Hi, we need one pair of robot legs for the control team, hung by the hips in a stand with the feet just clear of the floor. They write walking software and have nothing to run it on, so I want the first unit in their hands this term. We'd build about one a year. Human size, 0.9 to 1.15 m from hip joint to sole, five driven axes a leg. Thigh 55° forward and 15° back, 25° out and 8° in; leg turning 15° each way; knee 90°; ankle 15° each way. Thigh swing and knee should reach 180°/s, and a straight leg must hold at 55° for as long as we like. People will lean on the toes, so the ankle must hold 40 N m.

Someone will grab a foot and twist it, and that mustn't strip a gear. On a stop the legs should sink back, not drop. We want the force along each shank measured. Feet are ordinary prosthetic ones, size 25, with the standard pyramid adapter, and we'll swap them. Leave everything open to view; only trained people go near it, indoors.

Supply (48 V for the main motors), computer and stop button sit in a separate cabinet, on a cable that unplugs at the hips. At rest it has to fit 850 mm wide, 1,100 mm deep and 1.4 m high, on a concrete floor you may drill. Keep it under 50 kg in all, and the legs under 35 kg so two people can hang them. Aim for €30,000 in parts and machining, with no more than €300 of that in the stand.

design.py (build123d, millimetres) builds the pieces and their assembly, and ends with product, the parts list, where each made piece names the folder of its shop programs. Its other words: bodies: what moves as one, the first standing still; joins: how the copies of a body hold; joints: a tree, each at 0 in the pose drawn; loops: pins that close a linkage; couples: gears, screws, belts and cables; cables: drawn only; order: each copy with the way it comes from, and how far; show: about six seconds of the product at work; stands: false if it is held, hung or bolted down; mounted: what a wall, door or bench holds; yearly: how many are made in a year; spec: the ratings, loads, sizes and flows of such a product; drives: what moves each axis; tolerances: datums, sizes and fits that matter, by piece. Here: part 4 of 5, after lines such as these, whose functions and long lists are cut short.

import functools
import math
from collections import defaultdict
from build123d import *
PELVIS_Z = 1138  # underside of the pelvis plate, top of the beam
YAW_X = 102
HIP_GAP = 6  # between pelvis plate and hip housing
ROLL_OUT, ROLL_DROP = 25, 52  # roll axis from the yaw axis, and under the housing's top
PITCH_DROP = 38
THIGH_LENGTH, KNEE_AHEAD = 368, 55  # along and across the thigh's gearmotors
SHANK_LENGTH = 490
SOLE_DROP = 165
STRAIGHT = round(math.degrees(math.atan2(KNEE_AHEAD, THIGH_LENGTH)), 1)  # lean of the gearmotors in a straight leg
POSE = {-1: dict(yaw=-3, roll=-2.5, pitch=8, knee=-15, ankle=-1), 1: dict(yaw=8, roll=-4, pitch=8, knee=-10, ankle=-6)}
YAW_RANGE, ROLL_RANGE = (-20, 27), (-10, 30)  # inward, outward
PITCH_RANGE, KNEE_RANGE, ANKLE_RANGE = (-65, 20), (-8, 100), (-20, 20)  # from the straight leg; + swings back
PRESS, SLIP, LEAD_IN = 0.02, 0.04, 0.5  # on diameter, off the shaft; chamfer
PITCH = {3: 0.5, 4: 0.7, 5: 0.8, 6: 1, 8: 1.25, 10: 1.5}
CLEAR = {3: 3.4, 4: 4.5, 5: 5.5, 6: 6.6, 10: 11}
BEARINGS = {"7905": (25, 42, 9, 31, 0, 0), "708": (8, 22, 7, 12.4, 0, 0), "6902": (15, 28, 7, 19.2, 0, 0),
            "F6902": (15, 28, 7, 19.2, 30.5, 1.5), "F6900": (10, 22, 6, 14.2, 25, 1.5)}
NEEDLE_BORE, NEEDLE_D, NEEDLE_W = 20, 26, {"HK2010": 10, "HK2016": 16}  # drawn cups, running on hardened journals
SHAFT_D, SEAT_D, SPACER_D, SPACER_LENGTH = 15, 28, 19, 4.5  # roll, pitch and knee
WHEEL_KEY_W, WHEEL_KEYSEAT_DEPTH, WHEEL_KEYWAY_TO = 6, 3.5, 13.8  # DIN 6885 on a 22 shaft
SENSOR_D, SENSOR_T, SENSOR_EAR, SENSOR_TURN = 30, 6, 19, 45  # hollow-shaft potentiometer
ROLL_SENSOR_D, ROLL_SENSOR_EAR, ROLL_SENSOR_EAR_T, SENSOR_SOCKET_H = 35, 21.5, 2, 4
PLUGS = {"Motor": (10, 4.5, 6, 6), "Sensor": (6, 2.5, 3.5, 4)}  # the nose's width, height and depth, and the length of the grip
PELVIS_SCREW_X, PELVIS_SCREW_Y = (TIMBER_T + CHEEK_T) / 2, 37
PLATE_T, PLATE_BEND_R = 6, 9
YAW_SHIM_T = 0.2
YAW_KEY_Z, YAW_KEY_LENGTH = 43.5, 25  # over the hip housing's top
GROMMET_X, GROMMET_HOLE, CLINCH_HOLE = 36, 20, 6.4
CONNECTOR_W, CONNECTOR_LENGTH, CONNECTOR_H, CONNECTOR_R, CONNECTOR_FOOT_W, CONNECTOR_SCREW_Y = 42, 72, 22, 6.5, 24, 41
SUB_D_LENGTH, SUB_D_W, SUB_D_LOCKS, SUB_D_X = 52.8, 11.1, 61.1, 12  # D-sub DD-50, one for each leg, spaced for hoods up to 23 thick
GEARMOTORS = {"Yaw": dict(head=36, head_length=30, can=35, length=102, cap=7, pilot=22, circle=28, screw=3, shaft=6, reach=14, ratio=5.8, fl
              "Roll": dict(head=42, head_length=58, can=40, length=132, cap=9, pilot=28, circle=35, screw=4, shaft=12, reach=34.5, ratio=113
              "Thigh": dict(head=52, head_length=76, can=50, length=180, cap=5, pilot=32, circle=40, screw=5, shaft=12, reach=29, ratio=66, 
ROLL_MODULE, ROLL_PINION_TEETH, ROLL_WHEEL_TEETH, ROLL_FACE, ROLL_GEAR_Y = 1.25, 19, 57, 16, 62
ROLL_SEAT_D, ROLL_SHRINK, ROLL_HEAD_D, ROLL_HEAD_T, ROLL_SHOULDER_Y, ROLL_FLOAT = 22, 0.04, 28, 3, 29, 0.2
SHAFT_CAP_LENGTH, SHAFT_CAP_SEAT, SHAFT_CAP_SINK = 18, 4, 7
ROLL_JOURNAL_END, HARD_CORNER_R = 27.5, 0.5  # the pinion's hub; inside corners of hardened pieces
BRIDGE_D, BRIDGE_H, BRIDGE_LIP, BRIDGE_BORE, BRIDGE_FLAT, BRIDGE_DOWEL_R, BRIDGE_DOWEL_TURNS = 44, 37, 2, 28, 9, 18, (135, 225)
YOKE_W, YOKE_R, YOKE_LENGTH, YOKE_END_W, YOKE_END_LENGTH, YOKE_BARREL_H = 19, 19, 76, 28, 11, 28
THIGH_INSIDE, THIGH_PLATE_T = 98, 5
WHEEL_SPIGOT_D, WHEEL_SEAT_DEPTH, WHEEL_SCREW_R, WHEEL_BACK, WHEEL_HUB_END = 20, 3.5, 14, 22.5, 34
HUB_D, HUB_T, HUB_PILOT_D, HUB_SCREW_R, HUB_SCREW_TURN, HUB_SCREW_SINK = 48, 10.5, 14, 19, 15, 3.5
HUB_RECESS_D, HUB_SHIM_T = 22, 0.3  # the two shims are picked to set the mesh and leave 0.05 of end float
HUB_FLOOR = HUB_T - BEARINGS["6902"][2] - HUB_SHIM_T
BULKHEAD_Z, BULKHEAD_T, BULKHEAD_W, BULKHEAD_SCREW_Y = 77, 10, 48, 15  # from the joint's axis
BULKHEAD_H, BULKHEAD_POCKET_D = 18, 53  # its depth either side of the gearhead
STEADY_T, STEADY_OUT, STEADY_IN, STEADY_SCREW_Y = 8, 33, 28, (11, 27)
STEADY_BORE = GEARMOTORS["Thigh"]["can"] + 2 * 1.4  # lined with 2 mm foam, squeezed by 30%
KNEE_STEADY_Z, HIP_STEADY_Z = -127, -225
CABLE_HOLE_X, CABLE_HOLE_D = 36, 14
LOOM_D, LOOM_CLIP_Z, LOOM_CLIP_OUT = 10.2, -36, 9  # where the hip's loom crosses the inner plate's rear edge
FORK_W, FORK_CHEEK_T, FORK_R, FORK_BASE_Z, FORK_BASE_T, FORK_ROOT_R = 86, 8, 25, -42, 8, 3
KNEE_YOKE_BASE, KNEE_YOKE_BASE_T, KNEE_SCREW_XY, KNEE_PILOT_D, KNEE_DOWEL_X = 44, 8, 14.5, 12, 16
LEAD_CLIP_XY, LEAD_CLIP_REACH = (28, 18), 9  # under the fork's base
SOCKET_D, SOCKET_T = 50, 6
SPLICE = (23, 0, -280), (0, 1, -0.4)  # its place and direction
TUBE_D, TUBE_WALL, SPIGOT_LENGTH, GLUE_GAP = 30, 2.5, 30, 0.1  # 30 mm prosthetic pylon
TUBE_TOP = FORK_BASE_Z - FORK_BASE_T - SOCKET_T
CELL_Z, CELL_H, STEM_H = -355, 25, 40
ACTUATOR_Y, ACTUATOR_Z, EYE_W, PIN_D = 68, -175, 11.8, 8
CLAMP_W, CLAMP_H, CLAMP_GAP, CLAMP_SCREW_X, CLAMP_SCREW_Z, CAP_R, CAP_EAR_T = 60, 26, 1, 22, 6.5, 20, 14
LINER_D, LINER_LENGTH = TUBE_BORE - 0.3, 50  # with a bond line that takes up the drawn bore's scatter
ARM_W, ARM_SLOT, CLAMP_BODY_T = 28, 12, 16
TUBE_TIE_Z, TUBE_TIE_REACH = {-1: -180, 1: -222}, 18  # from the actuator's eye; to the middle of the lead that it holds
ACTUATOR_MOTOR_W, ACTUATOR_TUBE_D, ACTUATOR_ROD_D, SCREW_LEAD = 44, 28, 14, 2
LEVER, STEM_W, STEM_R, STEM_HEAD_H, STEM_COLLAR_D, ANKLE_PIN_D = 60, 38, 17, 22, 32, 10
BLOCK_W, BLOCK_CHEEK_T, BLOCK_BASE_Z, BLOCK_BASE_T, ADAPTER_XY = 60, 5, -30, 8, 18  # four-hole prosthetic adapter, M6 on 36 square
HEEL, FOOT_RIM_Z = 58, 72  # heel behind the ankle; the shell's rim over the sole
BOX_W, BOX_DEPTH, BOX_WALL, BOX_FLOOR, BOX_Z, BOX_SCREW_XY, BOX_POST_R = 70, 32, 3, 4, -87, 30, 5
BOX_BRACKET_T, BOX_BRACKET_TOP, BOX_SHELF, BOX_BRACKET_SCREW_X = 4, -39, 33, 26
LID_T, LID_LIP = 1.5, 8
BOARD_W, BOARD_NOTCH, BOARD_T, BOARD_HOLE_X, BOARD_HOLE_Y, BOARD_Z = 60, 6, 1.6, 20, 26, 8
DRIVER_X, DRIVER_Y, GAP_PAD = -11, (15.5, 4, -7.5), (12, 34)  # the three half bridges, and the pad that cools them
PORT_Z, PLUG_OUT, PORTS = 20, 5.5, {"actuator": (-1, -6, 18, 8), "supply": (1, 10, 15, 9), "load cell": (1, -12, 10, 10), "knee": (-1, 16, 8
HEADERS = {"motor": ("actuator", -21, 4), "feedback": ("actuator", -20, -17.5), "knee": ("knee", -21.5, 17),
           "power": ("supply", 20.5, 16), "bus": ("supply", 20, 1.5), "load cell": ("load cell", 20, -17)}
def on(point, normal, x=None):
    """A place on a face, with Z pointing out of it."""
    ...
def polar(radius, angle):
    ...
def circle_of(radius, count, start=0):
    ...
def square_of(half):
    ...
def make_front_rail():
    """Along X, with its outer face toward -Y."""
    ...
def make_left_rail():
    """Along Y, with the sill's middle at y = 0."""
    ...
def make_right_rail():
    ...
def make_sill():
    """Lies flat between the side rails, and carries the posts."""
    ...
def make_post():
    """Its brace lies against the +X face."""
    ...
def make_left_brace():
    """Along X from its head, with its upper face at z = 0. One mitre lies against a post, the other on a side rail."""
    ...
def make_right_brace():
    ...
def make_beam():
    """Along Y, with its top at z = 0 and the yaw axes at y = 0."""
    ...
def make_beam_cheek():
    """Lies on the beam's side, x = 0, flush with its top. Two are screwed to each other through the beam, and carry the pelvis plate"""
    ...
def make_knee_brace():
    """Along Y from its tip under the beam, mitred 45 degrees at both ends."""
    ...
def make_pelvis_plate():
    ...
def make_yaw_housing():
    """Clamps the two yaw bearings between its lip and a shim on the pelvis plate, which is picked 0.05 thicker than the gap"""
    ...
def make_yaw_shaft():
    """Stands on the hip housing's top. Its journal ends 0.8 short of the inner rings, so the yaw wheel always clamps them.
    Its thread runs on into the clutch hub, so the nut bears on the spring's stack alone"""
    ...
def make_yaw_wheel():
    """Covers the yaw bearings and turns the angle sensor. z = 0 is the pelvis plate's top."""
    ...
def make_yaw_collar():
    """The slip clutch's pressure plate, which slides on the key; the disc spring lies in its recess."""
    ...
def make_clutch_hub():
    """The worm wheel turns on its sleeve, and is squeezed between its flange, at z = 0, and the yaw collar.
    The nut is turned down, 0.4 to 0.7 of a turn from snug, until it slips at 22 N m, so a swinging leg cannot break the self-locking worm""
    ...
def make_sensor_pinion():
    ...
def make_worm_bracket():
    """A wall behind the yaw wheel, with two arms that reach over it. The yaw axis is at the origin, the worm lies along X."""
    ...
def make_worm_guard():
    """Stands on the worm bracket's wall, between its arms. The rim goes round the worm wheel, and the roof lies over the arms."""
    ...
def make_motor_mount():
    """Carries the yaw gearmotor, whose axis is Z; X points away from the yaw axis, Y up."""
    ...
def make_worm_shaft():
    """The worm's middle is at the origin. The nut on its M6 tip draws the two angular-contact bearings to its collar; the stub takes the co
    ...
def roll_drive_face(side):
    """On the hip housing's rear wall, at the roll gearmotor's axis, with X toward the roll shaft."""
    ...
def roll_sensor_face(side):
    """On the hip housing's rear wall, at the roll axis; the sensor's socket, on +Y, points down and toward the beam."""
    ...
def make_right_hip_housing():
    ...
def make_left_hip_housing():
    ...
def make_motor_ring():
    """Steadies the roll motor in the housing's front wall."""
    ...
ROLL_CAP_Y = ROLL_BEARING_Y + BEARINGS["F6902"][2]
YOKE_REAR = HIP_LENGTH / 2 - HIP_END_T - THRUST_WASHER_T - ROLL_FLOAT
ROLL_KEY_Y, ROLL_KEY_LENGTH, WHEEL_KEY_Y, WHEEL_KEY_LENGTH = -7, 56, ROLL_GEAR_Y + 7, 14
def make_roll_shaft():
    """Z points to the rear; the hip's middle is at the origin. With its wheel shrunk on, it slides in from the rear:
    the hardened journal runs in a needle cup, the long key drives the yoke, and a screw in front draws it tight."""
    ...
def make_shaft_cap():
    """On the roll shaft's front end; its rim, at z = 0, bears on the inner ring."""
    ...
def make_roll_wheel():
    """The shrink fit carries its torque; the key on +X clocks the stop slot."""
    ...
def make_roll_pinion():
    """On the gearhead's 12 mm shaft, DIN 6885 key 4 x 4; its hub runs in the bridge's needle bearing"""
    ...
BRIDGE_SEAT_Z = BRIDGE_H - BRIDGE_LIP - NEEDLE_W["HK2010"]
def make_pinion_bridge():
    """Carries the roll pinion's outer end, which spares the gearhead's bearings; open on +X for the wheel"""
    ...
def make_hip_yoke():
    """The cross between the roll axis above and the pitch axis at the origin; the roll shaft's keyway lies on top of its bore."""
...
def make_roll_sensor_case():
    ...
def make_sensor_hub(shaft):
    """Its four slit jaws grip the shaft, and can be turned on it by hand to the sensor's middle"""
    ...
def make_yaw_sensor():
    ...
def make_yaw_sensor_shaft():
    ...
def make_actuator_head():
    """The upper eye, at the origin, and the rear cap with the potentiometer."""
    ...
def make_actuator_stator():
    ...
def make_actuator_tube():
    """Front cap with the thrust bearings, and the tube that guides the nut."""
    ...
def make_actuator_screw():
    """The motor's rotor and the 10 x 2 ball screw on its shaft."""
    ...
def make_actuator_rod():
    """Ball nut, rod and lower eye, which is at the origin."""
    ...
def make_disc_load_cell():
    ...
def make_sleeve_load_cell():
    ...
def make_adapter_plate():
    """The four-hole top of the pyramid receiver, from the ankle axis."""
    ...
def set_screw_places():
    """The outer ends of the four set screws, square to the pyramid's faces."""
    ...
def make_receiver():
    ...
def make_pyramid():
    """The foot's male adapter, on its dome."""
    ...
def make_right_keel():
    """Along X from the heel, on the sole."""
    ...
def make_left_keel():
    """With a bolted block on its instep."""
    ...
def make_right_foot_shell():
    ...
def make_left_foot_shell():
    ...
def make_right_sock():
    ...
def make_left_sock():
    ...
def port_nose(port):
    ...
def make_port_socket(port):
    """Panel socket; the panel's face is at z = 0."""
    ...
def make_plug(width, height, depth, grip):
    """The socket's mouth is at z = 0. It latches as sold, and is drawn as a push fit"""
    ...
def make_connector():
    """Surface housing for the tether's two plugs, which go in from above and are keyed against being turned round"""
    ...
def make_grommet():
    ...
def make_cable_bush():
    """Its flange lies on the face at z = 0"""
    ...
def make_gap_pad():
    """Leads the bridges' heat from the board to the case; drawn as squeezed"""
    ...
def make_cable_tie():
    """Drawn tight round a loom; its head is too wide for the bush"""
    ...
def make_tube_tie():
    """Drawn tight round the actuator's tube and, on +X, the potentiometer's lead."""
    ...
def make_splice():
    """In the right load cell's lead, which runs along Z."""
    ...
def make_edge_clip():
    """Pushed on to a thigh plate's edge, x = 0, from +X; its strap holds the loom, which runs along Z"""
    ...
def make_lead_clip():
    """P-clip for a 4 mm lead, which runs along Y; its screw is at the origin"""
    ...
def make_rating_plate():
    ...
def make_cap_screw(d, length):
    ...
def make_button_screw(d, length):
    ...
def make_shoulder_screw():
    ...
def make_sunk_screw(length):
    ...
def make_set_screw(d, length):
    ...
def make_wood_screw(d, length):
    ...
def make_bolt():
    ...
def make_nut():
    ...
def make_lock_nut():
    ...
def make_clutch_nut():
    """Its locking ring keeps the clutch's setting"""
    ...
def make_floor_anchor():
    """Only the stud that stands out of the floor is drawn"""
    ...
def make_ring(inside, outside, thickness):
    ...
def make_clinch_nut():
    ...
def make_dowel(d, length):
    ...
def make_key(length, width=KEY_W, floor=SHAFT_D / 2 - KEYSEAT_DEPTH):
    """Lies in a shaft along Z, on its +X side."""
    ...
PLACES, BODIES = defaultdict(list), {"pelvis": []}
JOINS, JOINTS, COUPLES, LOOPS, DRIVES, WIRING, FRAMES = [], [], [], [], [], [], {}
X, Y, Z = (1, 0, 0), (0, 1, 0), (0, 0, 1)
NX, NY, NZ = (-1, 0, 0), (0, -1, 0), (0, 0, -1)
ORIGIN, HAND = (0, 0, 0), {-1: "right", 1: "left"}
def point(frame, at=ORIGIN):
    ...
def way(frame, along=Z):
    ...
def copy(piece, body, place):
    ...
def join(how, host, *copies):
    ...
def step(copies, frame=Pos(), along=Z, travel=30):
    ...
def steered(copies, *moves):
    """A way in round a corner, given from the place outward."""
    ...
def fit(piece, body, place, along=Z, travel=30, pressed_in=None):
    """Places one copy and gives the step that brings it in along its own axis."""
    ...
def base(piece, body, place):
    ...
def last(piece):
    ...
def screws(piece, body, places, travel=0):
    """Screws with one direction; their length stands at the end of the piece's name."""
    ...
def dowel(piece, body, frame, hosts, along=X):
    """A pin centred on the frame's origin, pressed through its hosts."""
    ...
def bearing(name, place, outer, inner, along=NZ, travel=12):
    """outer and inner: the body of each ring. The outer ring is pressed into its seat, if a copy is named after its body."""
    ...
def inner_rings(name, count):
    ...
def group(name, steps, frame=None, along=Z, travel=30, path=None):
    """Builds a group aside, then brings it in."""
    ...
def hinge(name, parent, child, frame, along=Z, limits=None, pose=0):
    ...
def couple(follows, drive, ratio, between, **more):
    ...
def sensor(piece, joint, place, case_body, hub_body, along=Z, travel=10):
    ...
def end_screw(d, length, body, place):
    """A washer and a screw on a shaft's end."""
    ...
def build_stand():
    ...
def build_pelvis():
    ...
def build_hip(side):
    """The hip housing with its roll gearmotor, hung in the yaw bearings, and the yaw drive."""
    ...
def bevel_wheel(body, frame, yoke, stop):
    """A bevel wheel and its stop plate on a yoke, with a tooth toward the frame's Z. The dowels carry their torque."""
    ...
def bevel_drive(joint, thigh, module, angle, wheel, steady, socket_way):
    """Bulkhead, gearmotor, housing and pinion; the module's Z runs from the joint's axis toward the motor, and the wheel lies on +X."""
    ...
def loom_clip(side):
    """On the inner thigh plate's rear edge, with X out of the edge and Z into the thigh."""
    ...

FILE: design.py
def build_thigh(side):
    leg, pose = HAND[side], POSE[side]
    b, yoke_body, shank_body, hip_body = f"{leg} thigh", f"{leg} hip yoke", f"{leg} shank", f"{leg} hip"
    roll, thigh, shank = FRAMES[yoke_body], FRAMES[b], FRAMES[shank_body]
    cross, knee, inside = roll * Pos(0, 0, -PITCH_DROP), thigh * Pos(0, -KNEE_AHEAD, -THIGH_LENGTH), THIGH_INSIDE / 2
    hinge(f"{leg} hip roll", hip_body, yoke_body, roll, Y, [-side * v for v in ROLL_RANGE], pose["roll"])
    hinge(f"{leg} hip pitch", yoke_body, b, thigh, X, [v + STRAIGHT for v in PITCH_RANGE], pose["pitch"])
    hinge(f"{leg} knee", b, shank_body, knee, X, [v - STRAIGHT for v in KNEE_RANGE], pose["knee"])

    yoke = [base("Hip yoke", yoke_body, cross), *bevel_wheel(yoke_body, cross * Rot(0, 180, 0), last("Hip yoke"), "Hip stop"),
            fit("Pitch shaft", yoke_body, cross * on(ORIGIN, X), Z, 60, pressed_in=last("Hip yoke")),
            fit("Shaft spacer", yoke_body, cross * on((-WHEEL_HUB_END, 0, 0), NX), Z, 15)]
    hip_wheel = last("Bevel wheel")
    hubs = {s: thigh * on((s * inside, 0, 0), (-s, 0, 0), (0, *polar(1, -HUB_SCREW_TURN))) for s in (-1, 1)}
    pitch_sensor = hubs[1] * Pos(0, 0, HUB_T) * Rot(0, 0, -SENSOR_TURN)
    yoke += [sensor("Angle sensor", f"{leg} hip pitch", pitch_sensor, b, yoke_body, NZ, 16)]
    yoke += [bearing("6902", hub * Pos(0, 0, HUB_T - BEARINGS["6902"][2]), (b,), yoke_body) for hub in hubs.values()]
    join("press", last("Pitch shaft"), *inner_rings("6902", 2), last("Angle sensor hub"))

    fork, knee_sensor = [base("Knee fork", shank_body, shank)], shank * KNEE_SENSOR_PLACE
    fork += [bearing("F6902", shank * on((s * (inside - SPACER_LENGTH), 0, 0), (-s, 0, 0)), (shank_body, last("Knee fork")), b) for s in (-1, 1)]
    fork += [sensor("Angle sensor", f"{leg} knee", knee_sensor, shank_body, b),
             screws("Button screw M3x12", shank_body, [knee_sensor * on((s * SENSOR_EAR, 0, -FORK_CHEEK_T), NZ) for s in (-1, 1)])]
    fork += [dowel("Dowel 5x16", shank_body, shank * Pos(x, y, FORK_BASE_Z), [last("Knee fork")], Z) for x, y in circle_of(KNEE_DOWEL_X, 2)]
    fork += group(f"{leg} knee yoke", [base("Knee yoke", shank_body, shank), *bevel_wheel(shank_body, shank, last("Knee yoke"), "Knee stop")], shank, Z, 70)
    socket = shank * Pos(0, 0, FORK_BASE_Z - FORK_BASE_T)
    fork += [fit("Tube socket", shank_body, socket, NZ, 15),
             screws("Cap screw M5x22", shank_body, [socket * on((x, y, -SOCKET_T), NZ) for x, y in square_of(KNEE_SCREW_XY)]),
             *build_shank(side), fit("Knee shaft", b, knee * on(ORIGIN, X), Z, 105)]
    fork += [fit("Shaft spacer", b, knee * on((s * (inside - SPACER_LENGTH), 0, 0), (s, 0, 0)), Z, 12) for s in (-1, 1)]
    join("press", last("Knee shaft"), last("Angle sensor hub"))

    inward = way(thigh, (-side, 1, 0))
    hip_drive = bevel_drive(f"{leg} hip pitch", b, thigh * Rot(0, 180, 0), pose["pitch"], hip_wheel, thigh * Pos(0, 0, HIP_STEADY_Z - STEADY_T / 2), inward)
    for host, z, out in ((last("Bulkhead"), -BULKHEAD_Z - BULKHEAD_H, NZ), (last("Motor steady"), HIP_STEADY_Z + STEADY_T / 2, Z)):
        bush = thigh * on((-side * CABLE_HOLE_X, 0, z), out, Y)
        WIRING.append(steered([copy("Cable bush", b, bush)], way(bush, (0, 0, BULKHEAD_T + 3)), way(thigh, (0, 80, 0))))
        join("press", host, last("Cable bush"))
        WIRING.append({"put": [copy("Cable tie", b, bush * Pos(0, 0, 1))], "in_place": "tied"})  # one against a pull from each end of the thigh
    knee_drive = bevel_drive(f"{leg} knee", b, knee, pose["knee"], last("Bevel wheel"), thigh * Pos(0, -KNEE_AHEAD, KNEE_STEADY_Z - STEADY_T / 2) * Rot(0, 0, 180), inward)

    def plate_screws(s):
        outer = s * (inside + THIGH_PLATE_T)
        steps = [screws(piece, b, [thigh * on((outer, y, z), (s, 0, 0)) for y, z, d in THIGH_SCREWS if d == hole], 22)
                 for piece, hole in (("Shoulder screw 6x10", FITTED_HOLE), ("Button screw M4x12", CLEAR[4]))]
        return steps + [screws("Button screw M5x16", b, [thigh * on((outer, 0, 0), (s, 0, 0))]), *end_screw(6, 16, b, knee * on((outer, 0, 0), (s, 0, 0)))]

    def shim(s, along):
        return fit("Hub shim", b, hubs[s] * Pos(0, 0, HUB_FLOOR), along, 10)

    steps = [base("Thigh plate", b, thigh * on((-inside - THIGH_PLATE_T, 0, 0), X, Y)),
             fit("Bearing hub", b, hubs[-1], Z, 8), shim(-1, Z), *group(yoke_body, yoke, thigh, X, 15), fit("Tie rod", b, thigh * on(ORIGIN, X), Z, 100),
             *group(f"{leg} knee", fork, thigh, X, 15),
             *group(f"{leg} hip drive", hip_drive, thigh, path=[(0, 0, -16), (110, 0, 0)]),
             *group(f"{leg} knee drive", knee_drive, thigh, path=[(0, 0, 16), (110, 0, 0)]), *plate_screws(-1), shim(1, NZ), fit("Bearing hub", b, hubs[1], NZ, 12),
             screws("Cap screw M3x12", b, [pitch_sensor * on((s * SENSOR_EAR, 0, HUB_SCREW_SINK - HUB_T), NZ) for s in (-1, 1)]),
             fit("Thigh plate", b, thigh * on((inside, 0, 0), X, Y), Z, 15), *plate_screws(1)]
    WIRING.append(fit("Edge clip", b, thigh * loom_clip(side), X, 10))
    join("clamp", f"Thigh plate-{len(PLACES['Thigh plate']) - (side > 0)}", last("Edge clip"))
    WIRING.extend([fit("Lead clip", shank_body, shank * LEAD_CLIP_PLACE, Z, 10), screws("Button screw M4x10", shank_body, [shank * LEAD_CLIP_PLACE * Pos(0, 0, 2)])])

    axis, pinion, pinion_body = roll * on(ORIGIN, Y, Z), FRAMES[f"{leg} roll pinion"], f"{leg} roll pinion"
    roll_sensor, cap = FRAMES[hip_body] * roll_sensor_face(side), roll * on((0, -ROLL_CAP_Y, 0), NY)
    shaft = [base("Roll shaft", yoke_body, axis), fit("Key 6x6x14", yoke_body, axis * Pos(0, 0, WHEEL_KEY_Y), X, 6),
             fit("Roll wheel", yoke_body, axis * Pos(0, 0, ROLL_GEAR_Y), NZ, 135, pressed_in=last("Roll shaft")), fit("Key 5x5x56", yoke_body, axis * Pos(0, 0, ROLL_KEY_Y), X, 6)]
    steps = group(b, steps, roll, NZ, 45)
    steps += [steered([copy("Shaft spacer", yoke_body, roll * on((0, -YOKE_LENGTH / 2, 0), NY)), copy("Thrust washer", yoke_body, axis * Pos(0, 0, YOKE_REAR))],
                      way(roll, (0, 0, -10)), way(roll, (side * 90, 0, 0))),
              sensor("Roll sensor", f"{leg} hip roll", roll_sensor, hip_body, yoke_body, Z, 16),
              screws("Button screw M3x6", hip_body, [roll_sensor * Pos(s * ROLL_SENSOR_EAR, 0, ROLL_SENSOR_EAR_T) for s in (-1, 1)]),
              *group(f"{leg} roll shaft", shaft, axis, Z, 125), fit("Shaft cap", yoke_body, cap, Z, 8),
              screws("Cap screw M6x20", yoke_body, [cap * Pos(0, 0, SHAFT_CAP_LENGTH - SHAFT_CAP_SINK)]), fit("Roll pinion", pinion_body, pinion * Pos(0, 0, ROLL_GEAR_Y), Z, 22)]
    face = FRAMES[hip_body] * roll_drive_face(side)
    bridge = [base("Pinion bridge", hip_body, face), fit("Needle bearing HK2010", hip_body, face * Pos(0, 0, BRIDGE_SEAT_Z), NZ, 40, pressed_in=last("Pinion bridge"))]
    steps += [*group(f"{leg} pinion bridge", bridge, face, Z, 40),
              screws("Cap screw M4x55", hip_body, [face * Pos(x, y, BRIDGE_H) for x, y in circle_of(GEARMOTORS["Roll"]["circle"] / 2, 4)[1:]]),
              *end_screw(5, 20, pinion_body, pinion * Pos(0, 0, ROLL_GEAR_Y + ROLL_JOURNAL_END))]
    join("press", last("Roll shaft"), last("Roll sensor hub"))
    couple(pinion_body, f"{leg} hip roll", ROLL_WHEEL_TEETH / ROLL_PINION_TEETH, [last("Roll pinion"), last("Roll wheel")])
    return steps


def actuator_line(ankle):
    """Length between the actuator's eyes, and its lean in the shank."""
    y, z = polar(LEVER, ankle)
    dy, dz = y - ACTUATOR_Y, SHANK_LENGTH - z + ACTUATOR_Z
    return math.hypot(dy, dz), math.degrees(math.atan2(dy, dz))


def build_shank(side):
    """The tubes are bonded in vee blocks, with knee and ankle parallel. Each joint is then drilled, reamed and pinned, before the knee goes into the thigh."""
    leg, pose = HAND[side], POSE[side]
    b, foot_body = f"{leg} shank", f"{leg} foot"
    shank, foot = FRAMES[b], FRAMES[foot_body]
    ankle, cell_piece = shank * Pos(0, 0, -SHANK_LENGTH), "Disc load cell" if side < 0 else "Sleeve load cell"
    hinge(f"{leg} ankle", b, foot_body, ankle, X, ANKLE_RANGE, pose["ankle"])
    pin = lambda z, *hosts: dowel("Dowel 5x30", b, shank * Pos(0, 0, z), hosts)

    steps = [base("Upper tube", b, shank * Pos(0, 0, TUBE_TOP)), fit("Tube liner", b, shank * Pos(0, 0, ACTUATOR_Z - LINER_LENGTH / 2), Z, 150),
             fit(cell_piece, b, shank * Pos(0, 0, CELL_Z), NZ, 75),
             fit("Lower tube", b, shank * Pos(0, 0, CELL_Z - CELL_H), NZ, 35), fit("Ankle stem", b, ankle, NZ, 35)]
    upper, cell, lower, stem, socket = (last(p) for p in ("Upper tube", cell_piece, "Lower tube", "Ankle stem", "Tube socket"))
    join("glue", upper, cell, socket, last("Tube liner"))
    join("glue", lower, cell, stem)
    steps += [pin(CELL_Z + SPIGOT_LENGTH / 2, upper, cell), pin(CELL_Z - CELL_H - SPIGOT_LENGTH / 2, lower, cell), pin(STEM_H + SPIGOT_LENGTH / 2 - SHANK_LENGTH, lower, stem)]
    ring_x = STEM_W / 2 + BEARINGS["F6900"][5]
    first, second = (bearing("F6900", ankle * on((s * ring_x, 0, 0), (-s, 0, 0)), (b, stem), foot_body) for s in (-1, 1))
    steps += [first, fit("Ankle sleeve", foot_body, foot * on(ORIGIN, X), Z, 36), second]
    block = [base("Ankle block", foot_body, foot), step([copy(p, foot_body, foot) for p in ("Adapter plate", "Pyramid receiver")], foot, NZ, 10),
             screws("Button screw M6x16", foot_body, [foot * Pos(x, y, BLOCK_BASE_Z + BLOCK_BASE_T) for x, y in square_of(ADAPTER_XY)])]
    steps += [*group(f"{leg} ankle block", block, ankle, NZ, 45),
              step([copy("Ankle spacer", foot_body, foot * on((s * ring_x, 0, 0), (s, 0, 0))) for s in (-1, 1)], foot, Z, 30),
              dowel("Dowel 10x60", foot_body, foot, [last("Ankle block"), *inner_rings("F6900", 2)])]

    clamp = shank * Pos(0, 0, ACTUATOR_Z)
    steps += [fit("Actuator bracket", b, clamp, Y), fit("Clamp cap", b, clamp, NY), screws("Cap screw M5x25", b, [clamp * on((x, -CAP_EAR_T, z), NY) for x, z in CLAMP_SCREWS])]
    join("clamp", upper, last("Actuator bracket"), last("Clamp cap"))
    length, lean = actuator_line(pose["ankle"])
    FRAMES[f"{leg} actuator"] = eye = clamp * Pos(0, ACTUATOR_Y, 0) * Rot(lean, 0, 0)
    case, rod_body, screw_body, lever = f"{leg} actuator", f"{leg} actuator rod", f"{leg} ball screw", foot * Pos(0, LEVER, 0)
    parts = [copy(f"Actuator {p}", case, eye) for p in ("head", "stator", "tube")] + [copy("Actuator screw", screw_body, eye), copy("Actuator rod", rod_body, eye * Pos(0, 0, -length))]
    steps += [step(parts, shank, Y, 50), dowel("Hardened dowel 8x60", b, clamp * Pos(0, ACTUATOR_Y, 0), [last("Actuator bracket")]),
              step([copy("Eye spacer", foot_body, lever * on((s * ARM_SLOT / 2, 0, 0), (s, 0, 0))) for s in (-1, 1)], foot, Y, 25),
              dowel("Hardened dowel 8x60", foot_body, lever, [last("Ankle block")])]
    WIRING.append({"put": [copy("Tube tie", case, eye * Pos(0, 0, TUBE_TIE_Z[side]) * Rot(0, 0, 90 + 90 * side))], "in_place": "tied"})
    join("tie", last("Actuator tube"), last("Tube tie"))
    if side < 0:
        WIRING.append({"put": [copy("Lead splice", b, shank * on(*SPLICE))], "in_place": "threaded"})
    hinge(f"{leg} actuator swing", b, case, eye, X, (-3, 3))  # the eye swings freely, and the ankle lever holds it inside this range
    JOINTS.append({"name": f"{leg} ankle stroke", "type": "slide", "on": case, "moves": rod_body, "at": point(eye), "axis": way(eye, NZ),
                   "range": [round(actuator_line(a)[0] - length, 1) for a in ANKLE_RANGE[::-1]]})
    hinge(screw_body, case, screw_body, eye)
    couple(screw_body, f"{leg} ankle stroke", 360 / SCREW_LEAD, parts[-2:], unit=True)
    LOOPS.append({"between": [rod_body, foot_body], "at": point(lever), "axis": way(lever, X)})
    DRIVES.append({"joint": f"{leg} ankle stroke", "by": [parts[1], parts[3]], "rated": 800, "peak": 1200, "speed": 150})  # 0.28 and 0.42 N m on the screw, at 4500 rpm
    return group(b, steps, shank, NZ, 35) + [pin(TUBE_TOP - SPIGOT_LENGTH / 2, upper, socket)]


def build_foot_and_box(side):
    leg = HAND[side]
    b, foot_body = f"{leg} shank", f"{leg} foot"
    shank, foot = FRAMES[b], FRAMES[foot_body]
    sole = foot * Pos(0, HEEL, -SOLE_DROP) * Rot(0, 0, -90)
    steps = [step([copy(f"{leg.title()} foot pyramid", foot_body, foot)]
                  + [copy(f"{leg.title()} {p}", foot_body, sole) for p in ("keel", "foot shell", "sock")], foot, NZ, 25)]
    steps += [fit("Set screw M8x14", foot_body, foot * place, Z, 22) for place in set_screw_places()]

    back = shank * Pos(0, -FORK_R, 0)
    FRAMES[f"{leg} box"] = box = back * on((0, -BOX_BRACKET_T, BOX_Z), NY, X)
    unit = [base("Box case", b, box), step([copy("Standoff M3x8", b, box * Pos(x, y, 0)) for x, y in BOARD_HOLES], box, NZ, 10)]
    join("press", last("Box case"), *unit[-1]["put"])  # clinched into the floor
    unit += [fit("Gap pad", b, box * Pos(DRIVER_X, DRIVER_Y[1], BOX_FLOOR)),
             fit("Drive board", b, box * Pos(0, 0, BOARD_Z)), screws("Button screw M3x6", b, [box * Pos(x, y, BOARD_Z + BOARD_T) for x, y in BOARD_HOLES])]
    for name, (port_side, y, *_) in zip(("Port", "Supply", "Cell", "Knee"), PORTS.values()):
        port = box * on((port_side * BOX_W / 2, y, PORT_Z), (port_side, 0, 0), Y)
        unit += [fit(f"{name} socket", b, port, Z, 10), fit(f"{name} plug", b, port * Pos(0, 0, 1.5), Z, 10, pressed_in=last(f"{name} socket"))]
        join("snap", last("Box case"), last(f"{name} socket"))
    unit += [fit("Box bracket", b, back, Y, 40), screws("Button screw M3x8", b, [back * on((x, 0, z), Y) for x, z, d in box_bracket_holes() if d == CLEAR[3]]),
             fit("Box lid", b, box * Pos(0, 0, BOX_DEPTH), Z, 10), screws("Button screw M3x8", b, [box * Pos(x, y, BOX_DEPTH + LID_T) for x, y in square_of(BOX_SCREW_XY)]),
             fit("Rating plate", b, box * Pos(0, 0, BOX_DEPTH + LID_T), Z, 5)]
    join("glue", last("Box lid"), last("Rating plate"))
    join("glue", last("Box case"), last("Gap pad"))
    return steps + [*group(f"{leg} box", unit, shank, NY, 30),
                    screws("Button screw M4x12", b, [back * on((x, -BOX_BRACKET_T, z), NY) for x, z, d in box_bracket_holes() if d == CLEAR[4]])]


def build_robot():
    steps = build_pelvis()
    for side, leg in HAND.items():
        pose = POSE[side]
        FRAMES[f"{leg} hip"] = frame = Pos(side * YAW_X, 0, PELVIS_Z - HIP_GAP) * Rot(0, 0, pose["yaw"])
        FRAMES[f"{leg} hip yoke"] = frame = frame * Pos(side * ROLL_OUT, 0, -ROLL_DROP) * Rot(0, pose["roll"], 0)
        FRAMES[f"{leg} thigh"] = frame = frame * Pos(0, 0, -PITCH_DROP) * Rot(pose["pitch"], 0, 0)
        FRAMES[f"{leg} shank"] = frame = frame * Pos(0, -KNEE_AHEAD, -THIGH_LENGTH) * Rot(pose["knee"], 0, 0)
        FRAMES[f"{leg} foot"] = frame * Pos(0, 0, -SHANK_LENGTH) * Rot(pose["ankle"], 0, 0)
        steps += build_hip(side) + build_thigh(side) + build_foot_and_box(side)
    return [*group("robot", steps, Pos(), path=[(0, 0, 3), (0, -420, 0)]),
            screws("Cap screw M6x20", "pelvis", [Pos(x * PELVIS_SCREW_X, y * PELVIS_SCREW_Y, PELVIS_Z + PLATE_T) for x, y in square_of(1)])]


def copies(piece, shape):
    return [place * shape for place in PLACES[piece]]


# Every machine screw and nut goes in with medium thread locker, but the worm guards' screws go in dry, as it would crack the polycarbonate. The open gears, needle bearings, rollers and thrust washers are greased.
ORDER = build_stand() + build_robot() + WIRING

# ---------------------------------------------------------------- wiring
# The supplies, the computer, the stop button and the eight brushed-motor amplifiers stand in a cabinet; its tether ends at the pelvis connector.
# 48 V 30 A   cabinet supply, braking resistor, contactor; one fused amplifier to a motor, limited to what its gearing bears.
#             Rated and peak: yaw 2 and 5 A, roll 3 and 4.6 A, pitch and knee 4.6 and 9.7 A (on two connector poles each way).
#             Yaw, roll, pitch and knee motor: one lead each, 2 x 0.5 mm2 and four encoder cores. The tether's screen bonds the frame.
# 24 V 20 A   cabinet supply, braking resistor, contactor, then a 10 A fuse for each shank box, in the cabinet and ahead of the tether.
#             Its lead is 2 x 0.75 mm2 in thin-wall ETFE (12 A), on three connector poles each way (15 A); the board's own 10 A fuse stops a feed from the motor.
#             Ankle motor, 6.6 A rated and 9.9 A peak: the board's three half bridges, two header contacts a phase, 3 x 0.75 mm2 in the actuator lead.
# 24 V 2 A    cabinet supply, never switched; the amplifiers' logic, and each drive board's regulators, by a core beside the CAN pair in the box's lead,
#             fused 1 A in the cabinet. In slow mode the cabinet's key switch lowers the boards' cores to 18 V; the boards read this and hold
#             the ankle to 3 degrees a second, as the amplifiers hold the other axes.
# 5 V 2 A     cabinet supply, never switched; motor encoders, and the yaw, roll and pitch sensors, one lead each to the computer's inputs.
# 12 V        a regulator on the drive board; its gate drivers.
# 3.3 V       a regulator on the drive board; Hall sensors, knee sensor, actuator potentiometer and load cell, read by the board and sent over CAN.
# A leg takes 46 of its socket's 50 poles: yaw 6, roll 6, pitch 8, knee 8, shank box 9, hip sensors 9.
# The latching two-channel stop button opens both contactors and drops a braking relay at each amplifier, whose normally closed contacts
# put a 50 W resistor across the motor; they do so too when the mains fail. Pitch takes 6.8 ohm, knee 5.1, roll 12 and yaw 11: a stop from
# full speed then stays under each gearing's peak, although the gearing's friction brakes too and the leg's weight drives on.
# The drive board reads its own rail. Over 29 V it stops braking the ankle and lets it coast; its clamp takes what is left.
# No joint has a brake: the legs sink back to hang.
POWER_LEAD, SENSOR_LEAD, PIGTAIL, CORE, LOOM_Z = 4, 2.5, 1.6, 1.4, 15
LOOM_SEATS = {"hip roll": (-4.9, 1.3), "hip pitch": (2.1, 2.1), "knee": (-2.1, -2.1), "box": (2.1, -2.1), "hip roll sensor": (5, 0), "hip pitch sensor": (-1.5, 2.9)}
CABLES = []


def stops(body, frame, *rows):
    """Rows of (point, direction) in a frame."""
    return [[body, point(frame, at), way(frame, Vector(along).normalized())] for at, along in rows]


def cable(d, through, finish="black rubber"):
    CABLES.append({"d": d, "finish": finish, "through": through})


def wire_leg(side):
    leg, i = HAND[side], -side  # i: toward the beam
    plate, half = Pos(0, 0, PELVIS_Z + PLATE_T), Pos(0, 0, PELVIS_Z + PLATE_T) * Rot(0, 0, 90 + 90 * side)
    hip, thigh, shank, actuator = (functools.partial(stops, f"{leg} {link}", FRAMES[f"{leg} {link}"]) for link in ("hip", "thigh", "shank", "actuator"))
    end = lambda lead, outward=-1: stops(*FRAMES[f"{leg} {lead} plug"], (ORIGIN, (0, 0, outward)))

    # From the grommet the loom hangs in a service loop under the beam, and comes up to its clip on the thigh
    at = lambda link, spot, along: (f"{leg} {link}", FRAMES[f"{leg} {link}"] * on(spot, along, Y))
    loom = [("pelvis", plate * on((side * x, 0, z), along, Y)) for x, z, along in ((CONNECTOR_W / 2, LOOM_Z, (side, 0, 0)), (GROMMET_X, -2, NZ), (GROMMET_X, -45, NZ))]
    loom += [at("hip", (i * 75, 2, -131), (i * 0.1, 0.1, -1)), at("hip yoke", (i * 90, 22, -118), (-i * 0.7, 0.7, 0)), at("thigh", (i * 74, 38, -59), Z),
             (f"{leg} thigh", FRAMES[f"{leg} thigh"] * loom_clip(side) * Pos(LOOM_CLIP_OUT, 0, 0)), at("thigh", (i * 35, 19, -50), (0, -0.8, -0.6))]
    loom += [at("thigh", (i * CABLE_HOLE_X, 0, z), NZ) for z in (1 - BULKHEAD_Z, -BULKHEAD_Z - BULKHEAD_H - 4, HIP_STEADY_Z + STEADY_T, HIP_STEADY_Z - STEADY_T)]
    shared = lambda lead, count: [stops(body, place, ((*LOOM_SEATS[lead], 0), Z))[0] for body, place in loom[:count]]

    cable(POWER_LEAD, stops("pelvis", half, ((-SUB_D_X, CONNECTOR_LENGTH / 2, 14), Y), ((10, 53, 14), X), ((28, 56, 15), (0.9, 0.3, 0.3))) + end("hip yaw"))
    cable(SENSOR_LEAD, stops("pelvis", half, ((-SUB_D_X, -CONNECTOR_LENGTH / 2, 6), NY), ((-22, -52, 6), NX)) + end("hip yaw sensor"))
    cable(POWER_LEAD, shared("hip roll", 3) + hip(((i * 60, -26, -96), (-i * 0.4, -0.9, 0)), ((i * 42, -62, -76), (-i * 0.45, -0.65, 0.6))) + end("hip roll"))
    cable(SENSOR_LEAD, shared("hip roll sensor", 3) + hip(((i * 60, 28, -94), (-i * 0.4, 0.9, 0)), ((i * 14, 57, -78), (-i, 0, 0.1))) + end("hip roll sensor"))
    across = thigh(((0, 44, -40), X), ((26, 40, -44), (1, -0.3, 0))) if side > 0 else []
    cable(SENSOR_LEAD, shared("hip pitch sensor", 7) + across + end("hip pitch sensor"))
    cable(POWER_LEAD, shared("knee", 10) + thigh(((i * 34, -16, -114), (-i * 0.3, -1, 0))) + end("knee"))
    cable(POWER_LEAD, shared("hip pitch", 12) + thigh(((i * 38, 2, -268), NZ), ((i * 35, 17, -285), (-i * 0.2, 1, 0)), ((i * 32, 32, -271), Z)) + end("hip pitch"))

    def plug(port, outward):
        s, y, *_ = PORTS[port]
        return shank(((s * (BOX_W / 2 + PLUG_OUT), -FORK_R - BOX_BRACKET_T - PORT_Z, BOX_Z + y), (s * outward, 0, 0)))

    # The box's lead crosses the knee between the thigh plates, and leaves them only in front of the shank
    clip = stops(f"{leg} shank", FRAMES[f"{leg} shank"] * LEAD_CLIP_PLACE, *[((LEAD_CLIP_REACH, y, 3.2), Y) for y in (-6, 6)])
    cable(POWER_LEAD, shared("box", 12) + thigh(((i * 33, -3, -290), (0.15 + side * 0.15, 0.3, -1))) + clip
          + shank(((42, -16, -60), (0.35, -0.85, -0.45)), ((54, -36, -72), (0.15, -1, -0.4))) + plug("supply", -1))
    cable(SENSOR_LEAD, plug("knee", 1) + shank(((-50, -47, -60), (0, 0.3, 1)), ((-38, -35, -38), (0.5, 0.5, 0.7))) + end("knee sensor"))
    cable(POWER_LEAD, plug("actuator", 1) + shank(((-54, -32, -102), (0, 1, -0.5)), ((-42, 28, -160), (0, 0.6, -0.8))) + actuator(((-ACTUATOR_MOTOR_W / 2, 0, -30), X)))

    for port, x, y in HEADERS.values():
        s, port_y, *_ = PORTS[port]
        start = (s * (BOX_W / 2 - 7), port_y + max(-2, min(2, y - port_y)), PORT_Z)
        cable(PIGTAIL, stops(f"{leg} shank", FRAMES[f"{leg} box"], (start, (-s, 0, 0)), ((x, y, BOARD_Z + BOARD_T), NZ)))

    # The stroke potentiometer's three cores run from the actuator's head, under a tie, to the end of its tube
    bow = [(30, -48, 0), (26, -110, -0.1)] if side < 0 else [(63, -75, 0.6), (78, -150, -0.1), (36, -195, -1.2)]
    for y, colour in ((-CORE, "white"), (0, "#a8584c"), (CORE, "black")):
        cable(CORE, actuator(((i * ACTUATOR_MOTOR_W / 2, y, -34), (i, 0, 0)), *[((i * x, y, z), (i * out, 0, -1)) for x, z, out in bow],
                             *[((i * TUBE_TIE_REACH, y, TUBE_TIE_Z[side] + z), NZ) for z in (4, -1)], ((i * ACTUATOR_TUBE_D / 2, y, -240), (-i, 0, -1))), f"{colour} rubber")

    down = plug("load cell", 1) + shank(((54, -33, -108), (0, 1, -0.7)), ((39, 12, -175), (-0.2, 0.2, -1)))
    if side < 0:  # the spare length is wound round the tube
        r = TUBE_D / 2 + POWER_LEAD
        turns = [((*polar(r, 90 * k), CELL_Z + 48 - 3.5 * k), (*polar(1, 90 * k + 90), -0.12)) for k in range(2, 9)]
        tail = shank(((0, 24, -226), (-0.8, 0, -0.6)), ((-22, -2, -250), (0, -0.9, -0.4)), ((2, -25, -266), (1, 0, -0.3)))
        tail += stops(f"{leg} shank", FRAMES[f"{leg} shank"] * on(*SPLICE), *[((0, 0, z), Z) for z in (-5, 5)])
        tail += shank(((0, 23, -300), (-1, 0, -0.5)), *turns, ((8, 36, CELL_Z + 4), (-0.1, 0.6, -0.8)), ((0, 24, CELL_Z - 19), NY))
    else:  # it hangs in a loop
        tail = shank(((2, 28, -246), (-1, 0, -0.4)), ((-84, 24, -272), (-1, 0, 0)), ((-124, 10, -232), (0, -0.3, 1)), ((-60, -16, -196), (1, -0.2, 0)),
                     ((12, -26, -240), (0.6, 0.1, -0.8)), ((34, -4, -322), (0.05, 0.1, -1)), ((19, 0, -342), NX))
    cable(POWER_LEAD, down + tail, "#e3d466 rubber")


for side in HAND:
    wire_leg(side)

if __name__ == "__main__":
    assembly = Compound(children=[
        *copies("Sill", make_sill()),  # Sill
        *copies("Post", make_post()),  # Post
        *copies("Wood screw 6x100", make_wood_screw(6, 100)),  # Wood screw 6x100
        *copies("Right rail", make_right_rail()),  # Right rail
        *copies("Right brace", make_right_brace()),  # Right brace
        *copies("Wood screw 6x70", make_wood_screw(6, 70)),  # Wood screw 6x70
        *copies("Left rail", make_left_rail()),  # Left rail
        *copies("Left brace", make_left_brace()),  # Left brace
        *copies("Front rail", make_front_rail()),  # Front rail
        *copies("Knee brace", make_knee_brace()),  # Knee brace
        *copies("Beam", make_beam()),  # Beam
        *copies("Wood screw 6x140", make_wood_screw(6, 140)),  # Wood screw 6x140
        *copies("Washer M10", make_ring(10.5, 20, 2)),  # Washer M10
        *copies("Bolt M10x130", make_bolt()),  # Bolt M10x130
        *copies("Nut M10", make_nut()),  # Nut M10
        *copies("Floor anchor", make_floor_anchor()),  # Floor anchor
        *copies("Beam cheek", make_beam_cheek()),  # Beam cheek
        *copies("Cap screw M6x50", make_cap_screw(6, 50)),  # Cap screw M6x50
        *copies("Cap screw M6x20", make_cap_screw(6, 20)),  # Cap screw M6x20
        *copies("Pelvis plate", make_pelvis_plate()),  # Pelvis plate
        *copies("Clinch nut M5", make_clinch_nut()),  # Clinch nut M5
        *copies("Yaw housing", make_yaw_housing()),  # Yaw housing
        *copies("Bearing 7905 outer", make_outer_ring("7905")),  # Bearing 7905 outer
        *copies("Bearing 7905 inner", make_inner_ring("7905")),  # Bearing 7905 inner
        *copies("Bearing shim", make_ring(36, 41.8, YAW_SHIM_T)),  # Bearing shim
        *copies("Dowel 4x12", make_dowel(4, 12)),  # Dowel 4x12
        *copies("Button screw M5x16", make_button_screw(5, 16)),  # Button screw M5x16
        *copies("Yaw sensor", make_yaw_sensor()),  # Yaw sensor
        *copies("Yaw sensor shaft", make_yaw_sensor_shaft()),  # Yaw sensor shaft
        *copies("Button screw M3x8", make_button_screw(3, 8)),  # Button screw M3x8
        *copies("Grommet", make_grommet()),  # Grommet
        *copies("Tether connector", make_connector()),  # Tether connector
        *copies("Button screw M3x6", make_button_screw(3, 6)),  # Button screw M3x6
        *copies("Right hip housing", make_right_hip_housing()),  # Right hip housing
        *copies("Bearing F6902 outer", make_outer_ring("F6902")),  # Bearing F6902 outer
        *copies("Bearing F6902 inner", make_inner_ring("F6902")),  # Bearing F6902 inner
        *copies("Hardened dowel 6x20", make_dowel(6, 20)),  # Hardened dowel 6x20
        *copies("Hardened dowel 8x24", make_dowel(8, 24)),  # Hardened dowel 8x24
        *copies("Roll gearhead", make_gearhead("Roll")),  # Roll gearhead
        *copies("Roll stator", make_stator("Roll")),  # Roll stator
        *copies("Roll encoder cap", make_encoder_cap("Roll")),  # Roll encoder cap
        *copies("Roll rotor", make_rotor("Roll")),  # Roll rotor
        *copies("Roll output", make_gearhead_output("Roll")),  # Roll output
        *copies("Cap screw M4x16", make_cap_screw(4, 16)),  # Cap screw M4x16
        *copies("Motor ring", make_motor_ring()),  # Motor ring
        *copies("Yaw shaft", make_yaw_shaft()),  # Yaw shaft
        *copies("Countersunk screw M5x12", make_sunk_screw(12)),  # Countersunk screw M5x12
        *copies("Key 5x5x25", make_key(YAW_KEY_LENGTH)),  # Key 5x5x25
        *copies("Yaw wheel", make_yaw_wheel()),  # Yaw wheel
        *copies("Disc spring", make_disc_spring()),  # Disc spring
        *copies("Clutch hub", make_clutch_hub()),  # Clutch hub
        *copies("Clutch nut", make_clutch_nut()),  # Clutch nut
        *copies("Yaw collar", make_yaw_collar()),  # Yaw collar
        *copies("Worm wheel", make_worm_wheel()),  # Worm wheel
        *copies("End washer", make_end_washer()),  # End washer
        *copies("Button screw M6x16", make_button_screw(6, 16)),  # Button screw M6x16
        *copies("Sensor pinion", make_sensor_pinion()),  # Sensor pinion
        *copies("Set screw M3x6", make_set_screw(3, 6)),  # Set screw M3x6
        *copies("Worm bracket", make_worm_bracket()),  # Worm bracket
        *copies("Worm guard", make_worm_guard()),  # Worm guard
        *copies("Bearing 708 outer", make_outer_ring("708")),  # Bearing 708 outer
        *copies("Bearing 708 inner", make_inner_ring("708")),  # Bearing 708 inner
        *copies("Worm", make_worm()),  # Worm
        *copies("Worm shaft", make_worm_shaft()),  # Worm shaft
        *copies("Spring pin 3x14", make_ring(1.8, 3 + PRESS, 14)),  # Spring pin 3x14
        *copies("Washer M6", make_ring(6.4, 12, 1.6)),  # Washer M6
        *copies("Lock nut M6", make_lock_nut()),  # Lock nut M6
        *copies("Oldham coupling", make_coupling()),  # Oldham coupling
        *copies("Motor mount", make_motor_mount()),  # Motor mount
        *copies("Yaw gearhead", make_gearhead("Yaw")),  # Yaw gearhead
        *copies("Yaw stator", make_stator("Yaw")),  # Yaw stator
        *copies("Yaw encoder cap", make_encoder_cap("Yaw")),  # Yaw encoder cap
        *copies("Yaw motor flange", make_motor_flange("Yaw")),  # Yaw motor flange
        *copies("Yaw rotor", make_rotor("Yaw")),  # Yaw rotor
        *copies("Yaw output", make_gearhead_output("Yaw")),  # Yaw output
        *copies("Button screw M3x12", make_button_screw(3, 12)),  # Button screw M3x12
        *copies("Dowel 5x35", make_dowel(5, 35)),  # Dowel 5x35
        *copies("Cap screw M5x30", make_cap_screw(5, 30)),  # Cap screw M5x30
        *copies("Hip yoke", make_hip_yoke()),  # Hip yoke
        *copies("Hardened dowel 5x30", make_dowel(5, 30)),  # Hardened dowel 5x30
        *copies("Bevel wheel", make_bevel_wheel()),  # Bevel wheel
        *copies("Hip stop", make_hip_stop()),  # Hip stop
        *copies("Knee stop", make_knee_stop()),  # Knee stop
        *copies("Pitch shaft", make_pitch_shaft()),  # Pitch shaft
        *copies("Shaft spacer", make_shaft_spacer()),  # Shaft spacer
        *copies("Bearing hub", make_bearing_hub()),  # Bearing hub
        *copies("Hub shim", make_ring(HUB_RECESS_D, SEAT_D - 0.2, HUB_SHIM_T)),  # Hub shim
        *copies("Tie rod", make_tie_rod()),  # Tie rod
        *copies("Bearing 6902 outer", make_outer_ring("6902")),  # Bearing 6902 outer
        *copies("Bearing 6902 inner", make_inner_ring("6902")),  # Bearing 6902 inner
        *copies("Angle sensor", make_sensor_case()),  # Angle sensor
        *copies("Angle sensor hub", make_sensor_hub(SHAFT_D)),  # Angle sensor hub
        *copies("Cap screw M3x12", make_cap_screw(3, 12)),  # Cap screw M3x12
        *copies("Knee fork", make_knee_fork()),  # Knee fork
        *copies("Dowel 5x16", make_dowel(5, 16)),  # Dowel 5x16
        *copies("Cap screw M5x22", make_cap_screw(5, 22)),  # Cap screw M5x22
        *copies("Knee yoke", make_knee_yoke()),  # Knee yoke
        *copies("Tube socket", make_tube_socket()),  # Tube socket
        *copies("Knee shaft", make_knee_shaft()),  # Knee shaft
        *copies("Pinion housing", make_pinion_housing()),  # Pinion housing
        *copies("Roller stud", make_roller_stud()),  # Roller stud
        *copies("Back-up roller", make_roller()),  # Back-up roller
        *copies("Needle bearing HK2016", make_needle_bearing("HK2016")),  # Needle bearing HK2016
        *copies("Bulkhead", make_bulkhead()),  # Bulkhead
        *copies("Thigh gearhead", make_gearhead("Thigh")),  # Thigh gearhead
        *copies("Thigh stator", make_stator("Thigh")),  # Thigh stator
        *copies("Thigh encoder cap", make_encoder_cap("Thigh")),  # Thigh encoder cap
        *copies("Thigh motor flange", make_motor_flange("Thigh")),  # Thigh motor flange
        *copies("Thigh rotor", make_rotor("Thigh")),  # Thigh rotor
        *copies("Thigh output", make_gearhead_output("Thigh")),  # Thigh output
        *copies("Pinion spacer", make_pinion_spacer()),  # Pinion spacer
        *copies("Cap screw M5x45", make_cap_screw(5, 45)),  # Cap screw M5x45
        *copies("Thrust washer", make_thrust_washer()),  # Thrust washer
        *copies("Bevel pinion", make_bevel_pinion()),  # Bevel pinion
        *copies("Motor steady", make_motor_steady()),  # Motor steady
        *copies("Steady lining", make_ring(GEARMOTORS["Thigh"]["can"], STEADY_BORE, STEADY_T)),  # Steady lining
        *copies("Cable bush", make_cable_bush()),  # Cable bush
        *copies("Cable tie", make_cable_tie()),  # Cable tie
        *copies("Thigh plate", make_thigh_plate()),  # Thigh plate
        *copies("Shoulder screw 6x10", make_shoulder_screw()),  # Shoulder screw 6x10
        *copies("Button screw M4x12", make_button_screw(4, 12)),  # Button screw M4x12
        *copies("Roll shaft", make_roll_shaft()),  # Roll shaft
        *copies("Key 6x6x14", make_key(WHEEL_KEY_LENGTH, WHEEL_KEY_W, ROLL_SEAT_D / 2 - WHEEL_KEYSEAT_DEPTH)),  # Key 6x6x14
        *copies("Key 5x5x56", make_key(ROLL_KEY_LENGTH)),  # Key 5x5x56
        *copies("Roll wheel", make_roll_wheel()),  # Roll wheel
        *copies("Shaft cap", make_shaft_cap()),  # Shaft cap
        *copies("Roll sensor", make_roll_sensor_case()),  # Roll sensor
        *copies("Roll sensor hub", make_sensor_hub(NEEDLE_BORE)),  # Roll sensor hub
        *copies("Roll pinion", make_roll_pinion()),  # Roll pinion
        *copies("Pinion bridge", make_pinion_bridge()),  # Pinion bridge
        *copies("Needle bearing HK2010", make_needle_bearing("HK2010")),  # Needle bearing HK2010
        *copies("Cap screw M4x55", make_cap_screw(4, 55)),  # Cap screw M4x55
        *copies("Button screw M5x20", make_button_screw(5, 20)),  # Button screw M5x20
        *copies("Upper tube", make_upper_tube()),  # Upper tube
        *copies("Tube liner", make_tube_liner()),  # Tube liner
        *copies("Disc load cell", make_disc_load_cell()),  # Disc load cell
        *copies("Lower tube", make_lower_tube()),  # Lower tube
        *copies("Ankle stem", make_ankle_stem()),  # Ankle stem
        *copies("Dowel 5x30", make_dowel(5, 30)),  # Dowel 5x30
        *copies("Bearing F6900 outer", make_outer_ring("F6900")),  # Bearing F6900 outer
        *copies("Bearing F6900 inner", make_inner_ring("F6900")),  # Bearing F6900 inner
        *copies("Ankle block", make_ankle_block()),  # Ankle block
        *copies("Adapter plate", make_adapter_plate()),  # Adapter plate
        *copies("Pyramid receiver", make_receiver()),  # Pyramid receiver
        *copies("Ankle spacer", make_ankle_spacer()),  # Ankle spacer
        *copies("Ankle sleeve", make_ankle_sleeve()),  # Ankle sleeve
        *copies("Dowel 10x60", make_dowel(10, 60)),  # Dowel 10x60
        *copies("Actuator bracket", make_actuator_bracket()),  # Actuator bracket
        *copies("Clamp cap", make_clamp_cap()),  # Clamp cap
        *copies("Cap screw M5x25", make_cap_screw(5, 25)),  # Cap screw M5x25
        *copies("Actuator head", make_actuator_head()),  # Actuator head
        *copies("Actuator stator", make_actuator_stator()),  # Actuator stator
        *copies("Actuator tube", make_actuator_tube()),  # Actuator tube
        *copies("Actuator screw", make_actuator_screw()),  # Actuator screw
        *copies("Actuator rod", make_actuator_rod()),  # Actuator rod
        *copies("Hardened dowel 8x60", make_dowel(8, 60)),  # Hardened dowel 8x60
        *copies("Eye spacer", make_eye_spacer()),  # Eye spacer
        *copies("Right foot pyramid", make_pyramid()),  # Right foot pyramid
        *copies("Right keel", make_right_keel()),  # Right keel
        *copies("Right foot shell", make_right_foot_shell()),  # Right foot shell
        *copies("Right sock", make_right_sock()),  # Right sock
        *copies("Set screw M8x14", make_set_screw(8, 14)),  # Set screw M8x14
        *copies("Box case", make_box_case()),  # Box case
        *copies("Standoff M3x8", make_ring(3, 4.2, 8)),  # Standoff M3x8
        *copies("Port socket", make_port_socket("actuator")),  # Port socket
        *copies("Port plug", make_plug(*port_nose("actuator"))),  # Port plug
        *copies("Supply socket", make_port_socket("supply")),  # Supply socket
        *copies("Supply plug", make_plug(*port_nose("supply"))),  # Supply plug
        *copies("Cell socket", make_port_socket("load cell")),  # Cell socket
        *copies("Cell plug", make_plug(*port_nose("load cell"))),  # Cell plug
        *copies("Knee socket", make_port_socket("knee")),  # Knee socket
        *copies("Knee plug", make_plug(*port_nose("knee"))),  # Knee plug
        *copies("Motor plug", make_plug(*PLUGS["Motor"])),  # Motor plug
        *copies("Sensor plug", make_plug(*PLUGS["Sensor"])),  # Sensor plug
        *copies("Tube tie", make_tube_tie()),  # Tube tie
        *copies("Lead splice", make_splice()),  # Lead splice
        *copies("Edge clip", make_edge_clip()),  # Edge clip
        *copies("Lead clip", make_lead_clip()),  # Lead clip
        *copies("Button screw M4x10", make_button_screw(4, 10)),  # Button screw M4x10
        *copies("Gap pad", make_gap_pad()),  # Gap pad
        *copies("Drive board", make_drive_board()),  # Drive board
        *copies("Box bracket", make_box_bracket()),  # Box bracket
        *copies("Box lid", make_box_lid()),  # Box lid
        *copies("Rating plate", make_rating_plate()),  # Rating plate
        *copies("Left hip housing", make_left_hip_housing()),  # Left hip housing
        *copies("Sleeve load cell", make_sleeve_load_cell()),  # Sleeve load cell
        *copies("Left foot pyramid", make_pyramid()),  # Left foot pyramid
        *copies("Left keel", make_left_keel()),  # Left keel
        *copies("Left foot shell", make_left_foot_shell()),  # Left foot shell
        *copies("Left sock", make_left_sock()),  # Left sock
    ])

BLACK, BRIGHT, ANODISED = "#17171f paint", "aluminium", "#17171f anodised aluminium"
AL, AL_HARD, AL_SHEET, STEEL, STAINLESS = "aluminium 6061-T6", "aluminium 7075-T6", "aluminium 5052-H32", "alloy steel 42CrMo4", "stainless steel 303"
MADE = {
    ("pine", "pine"): ["Front rail", "Left rail", "Right rail", "Sill", "Post", "Left brace", "Right brace", "Beam", "Knee brace"],
    (AL_SHEET, ANODISED): ["Pelvis plate", "Box lid"],
    (AL_SHEET, BRIGHT): ["Box bracket"],
    (AL, ANODISED): ["Beam cheek", "Worm bracket", "Motor mount", "Thigh plate", "Bearing hub", "Pinion bridge", "Motor steady", "Clamp cap", "Box case"],
    (AL, "#a9aeb0 anodised aluminium"): ["Yaw wheel", "Motor ring"],
    ("acetal (POM)", "#a9aeb0 plastic"): ["Sensor pinion"],
    (AL, BRIGHT): ["Yaw housing", "Hip stop", "Knee stop", "Pinion spacer", "Tube liner", "Tube socket", "Upper tube", "Lower tube", "Ankle sleeve", "Actuator bracket"],
    (AL_HARD, ANODISED): ["Right hip housing", "Left hip housing", "Hip yoke", "Bulkhead", "Pinion housing", "Knee fork"],
    (AL_HARD, "#4a4c50 anodised aluminium"): ["Ankle block"],
    (AL_HARD, BRIGHT): ["Knee yoke", "Ankle stem"],
    (STEEL, "steel"): ["Yaw shaft", "Yaw collar", "Clutch hub", "Worm shaft", "Roll shaft", "Pitch shaft", "Tie rod", "Knee shaft"],  # from quenched and tempered bar
    (STEEL, "blackened steel"): ["Roll wheel"],
    ("case-hardening steel 16MnCr5", "blackened steel"): ["Roll pinion"],
    (STAINLESS, "stainless steel"): ["Shaft spacer", "Ankle spacer", "Eye spacer", "End washer", "Shaft cap"],
    ("phosphor bronze", "phosphor bronze"): ["Thrust washer"],
    ("FR4", "green plastic"): ["Drive board"],
    ("polycarbonate", "#e4ecee plastic"): ["Worm guard"],  # clear
}
PIECES = {name: {"folder": name.lower().replace(" ", "_"), "material": material, "finish": finish} for (material, finish), names in MADE.items() for name in names}


def bought(sold_as, *parts):
    """parts: (piece, material, finish, grams), and its threads if it has any."""
    for name, material, finish, grams, *threads in parts:
        PIECES[name] = {"bought": sold_as, "material": material, "finish": finish, **({"grams": grams} if grams else {}), **({"threads": threads[0]} if threads else {})}


def threads_at(d, places, depth):
    """Tapped holes that go into a bought part, against each place's Z."""
    return [{"male": False, "d": d, "pitch": PITCH[d], "from": point(place), "to": point(place, (0, 0, -depth))} for place in places]


for size, sold_as, grams in (("Yaw", "DC motor 48 V 90 W with encoder and planetary gearbox 36 mm, 5.8:1", (85, 235, 15, 105, 40)),
                             ("Roll", "DC motor 48 V 150 W with encoder and planetary gearbox 42 mm, 113:1", (230, 330, 20, 150, 230)),
                             ("Thigh", "DC motor 48 V 200 W with encoder and planetary gearbox 52 mm, 66:1", (330, 740, 30, 330, 370))):
    m = GEARMOTORS[size]
    bought(sold_as, (f"{size} gearhead", "steel", BLACK, grams[0], threads_at(m["screw"], [on((x, y, 0), NZ) for x, y in circle_of(m["circle"] / 2, 4, 45)], 2.4 * m["screw"])),
           (f"{size} stator", "steel", BLACK, grams[1]), (f"{size} encoder cap", "aluminium", BRIGHT, grams[2]), (f"{size} rotor", "steel", "steel", grams[3]),
           (f"{size} output", "steel", "steel", grams[4], *([threads_at(5, [on((0, 0, -m["reach"]), NZ)], 12)] if size == "Roll" else [])))
    if m["flange"]:
        bought(sold_as, (f"{size} motor flange", "aluminium", BRIGHT, None))
bought("ball screw linear actuator, 10 x 2, stroke 50, 1200 N, brushless servo motor 24 V 150 W (0.32 N m at 4500 rpm, 0.043 N m/A), with Hall sensors and linear potentiometer",
       ("Actuator head", "aluminium", BRIGHT, 70), ("Actuator stator", "steel", BLACK, 290), ("Actuator tube", "aluminium", BRIGHT, 130),
       ("Actuator screw", "steel", "steel", 170), ("Actuator rod", "stainless steel", "stainless steel", 130))
# The gear maker finishes the hubs of the bevel and worm sets to these sizes.
bought("bevel pinion module 2.5, 13 teeth, shift +0.3, case-hardened, long hub ground to 20 and bored 12",
       ("Bevel pinion", "steel", "blackened steel", None, threads_at(6, [on((0, 0, SPACER_Z - 32), NZ)], 18)))
bought("bevel wheel module 2.5, 26 teeth, shift -0.3, case-hardened, back ground, with pilot, screw and dowel holes", ("Bevel wheel", "steel", "steel", None))

# The worm wheel's teeth bear all that the slip clutch passes. Its aluminium bronze needs a hard, ground worm, and grease on teeth and clutch faces
bought("worm module 1.5, single start, right hand, flanks case-hardened to 58 HRC and ground, bored 8", ("Worm", "case-hardening steel 16MnCr5", "steel", None))
bought("worm wheel module 1.5, 30 teeth, wrought aluminium bronze CuAl10Ni5Fe4 R740, bored 24", ("Worm wheel", "bronze CuAl10", "brass", None))
bought("disc spring DIN 2093 A 40, 40 x 20.4 x 2.25, free height 3.15", ("Disc spring", "spring steel", "blackened steel", None))
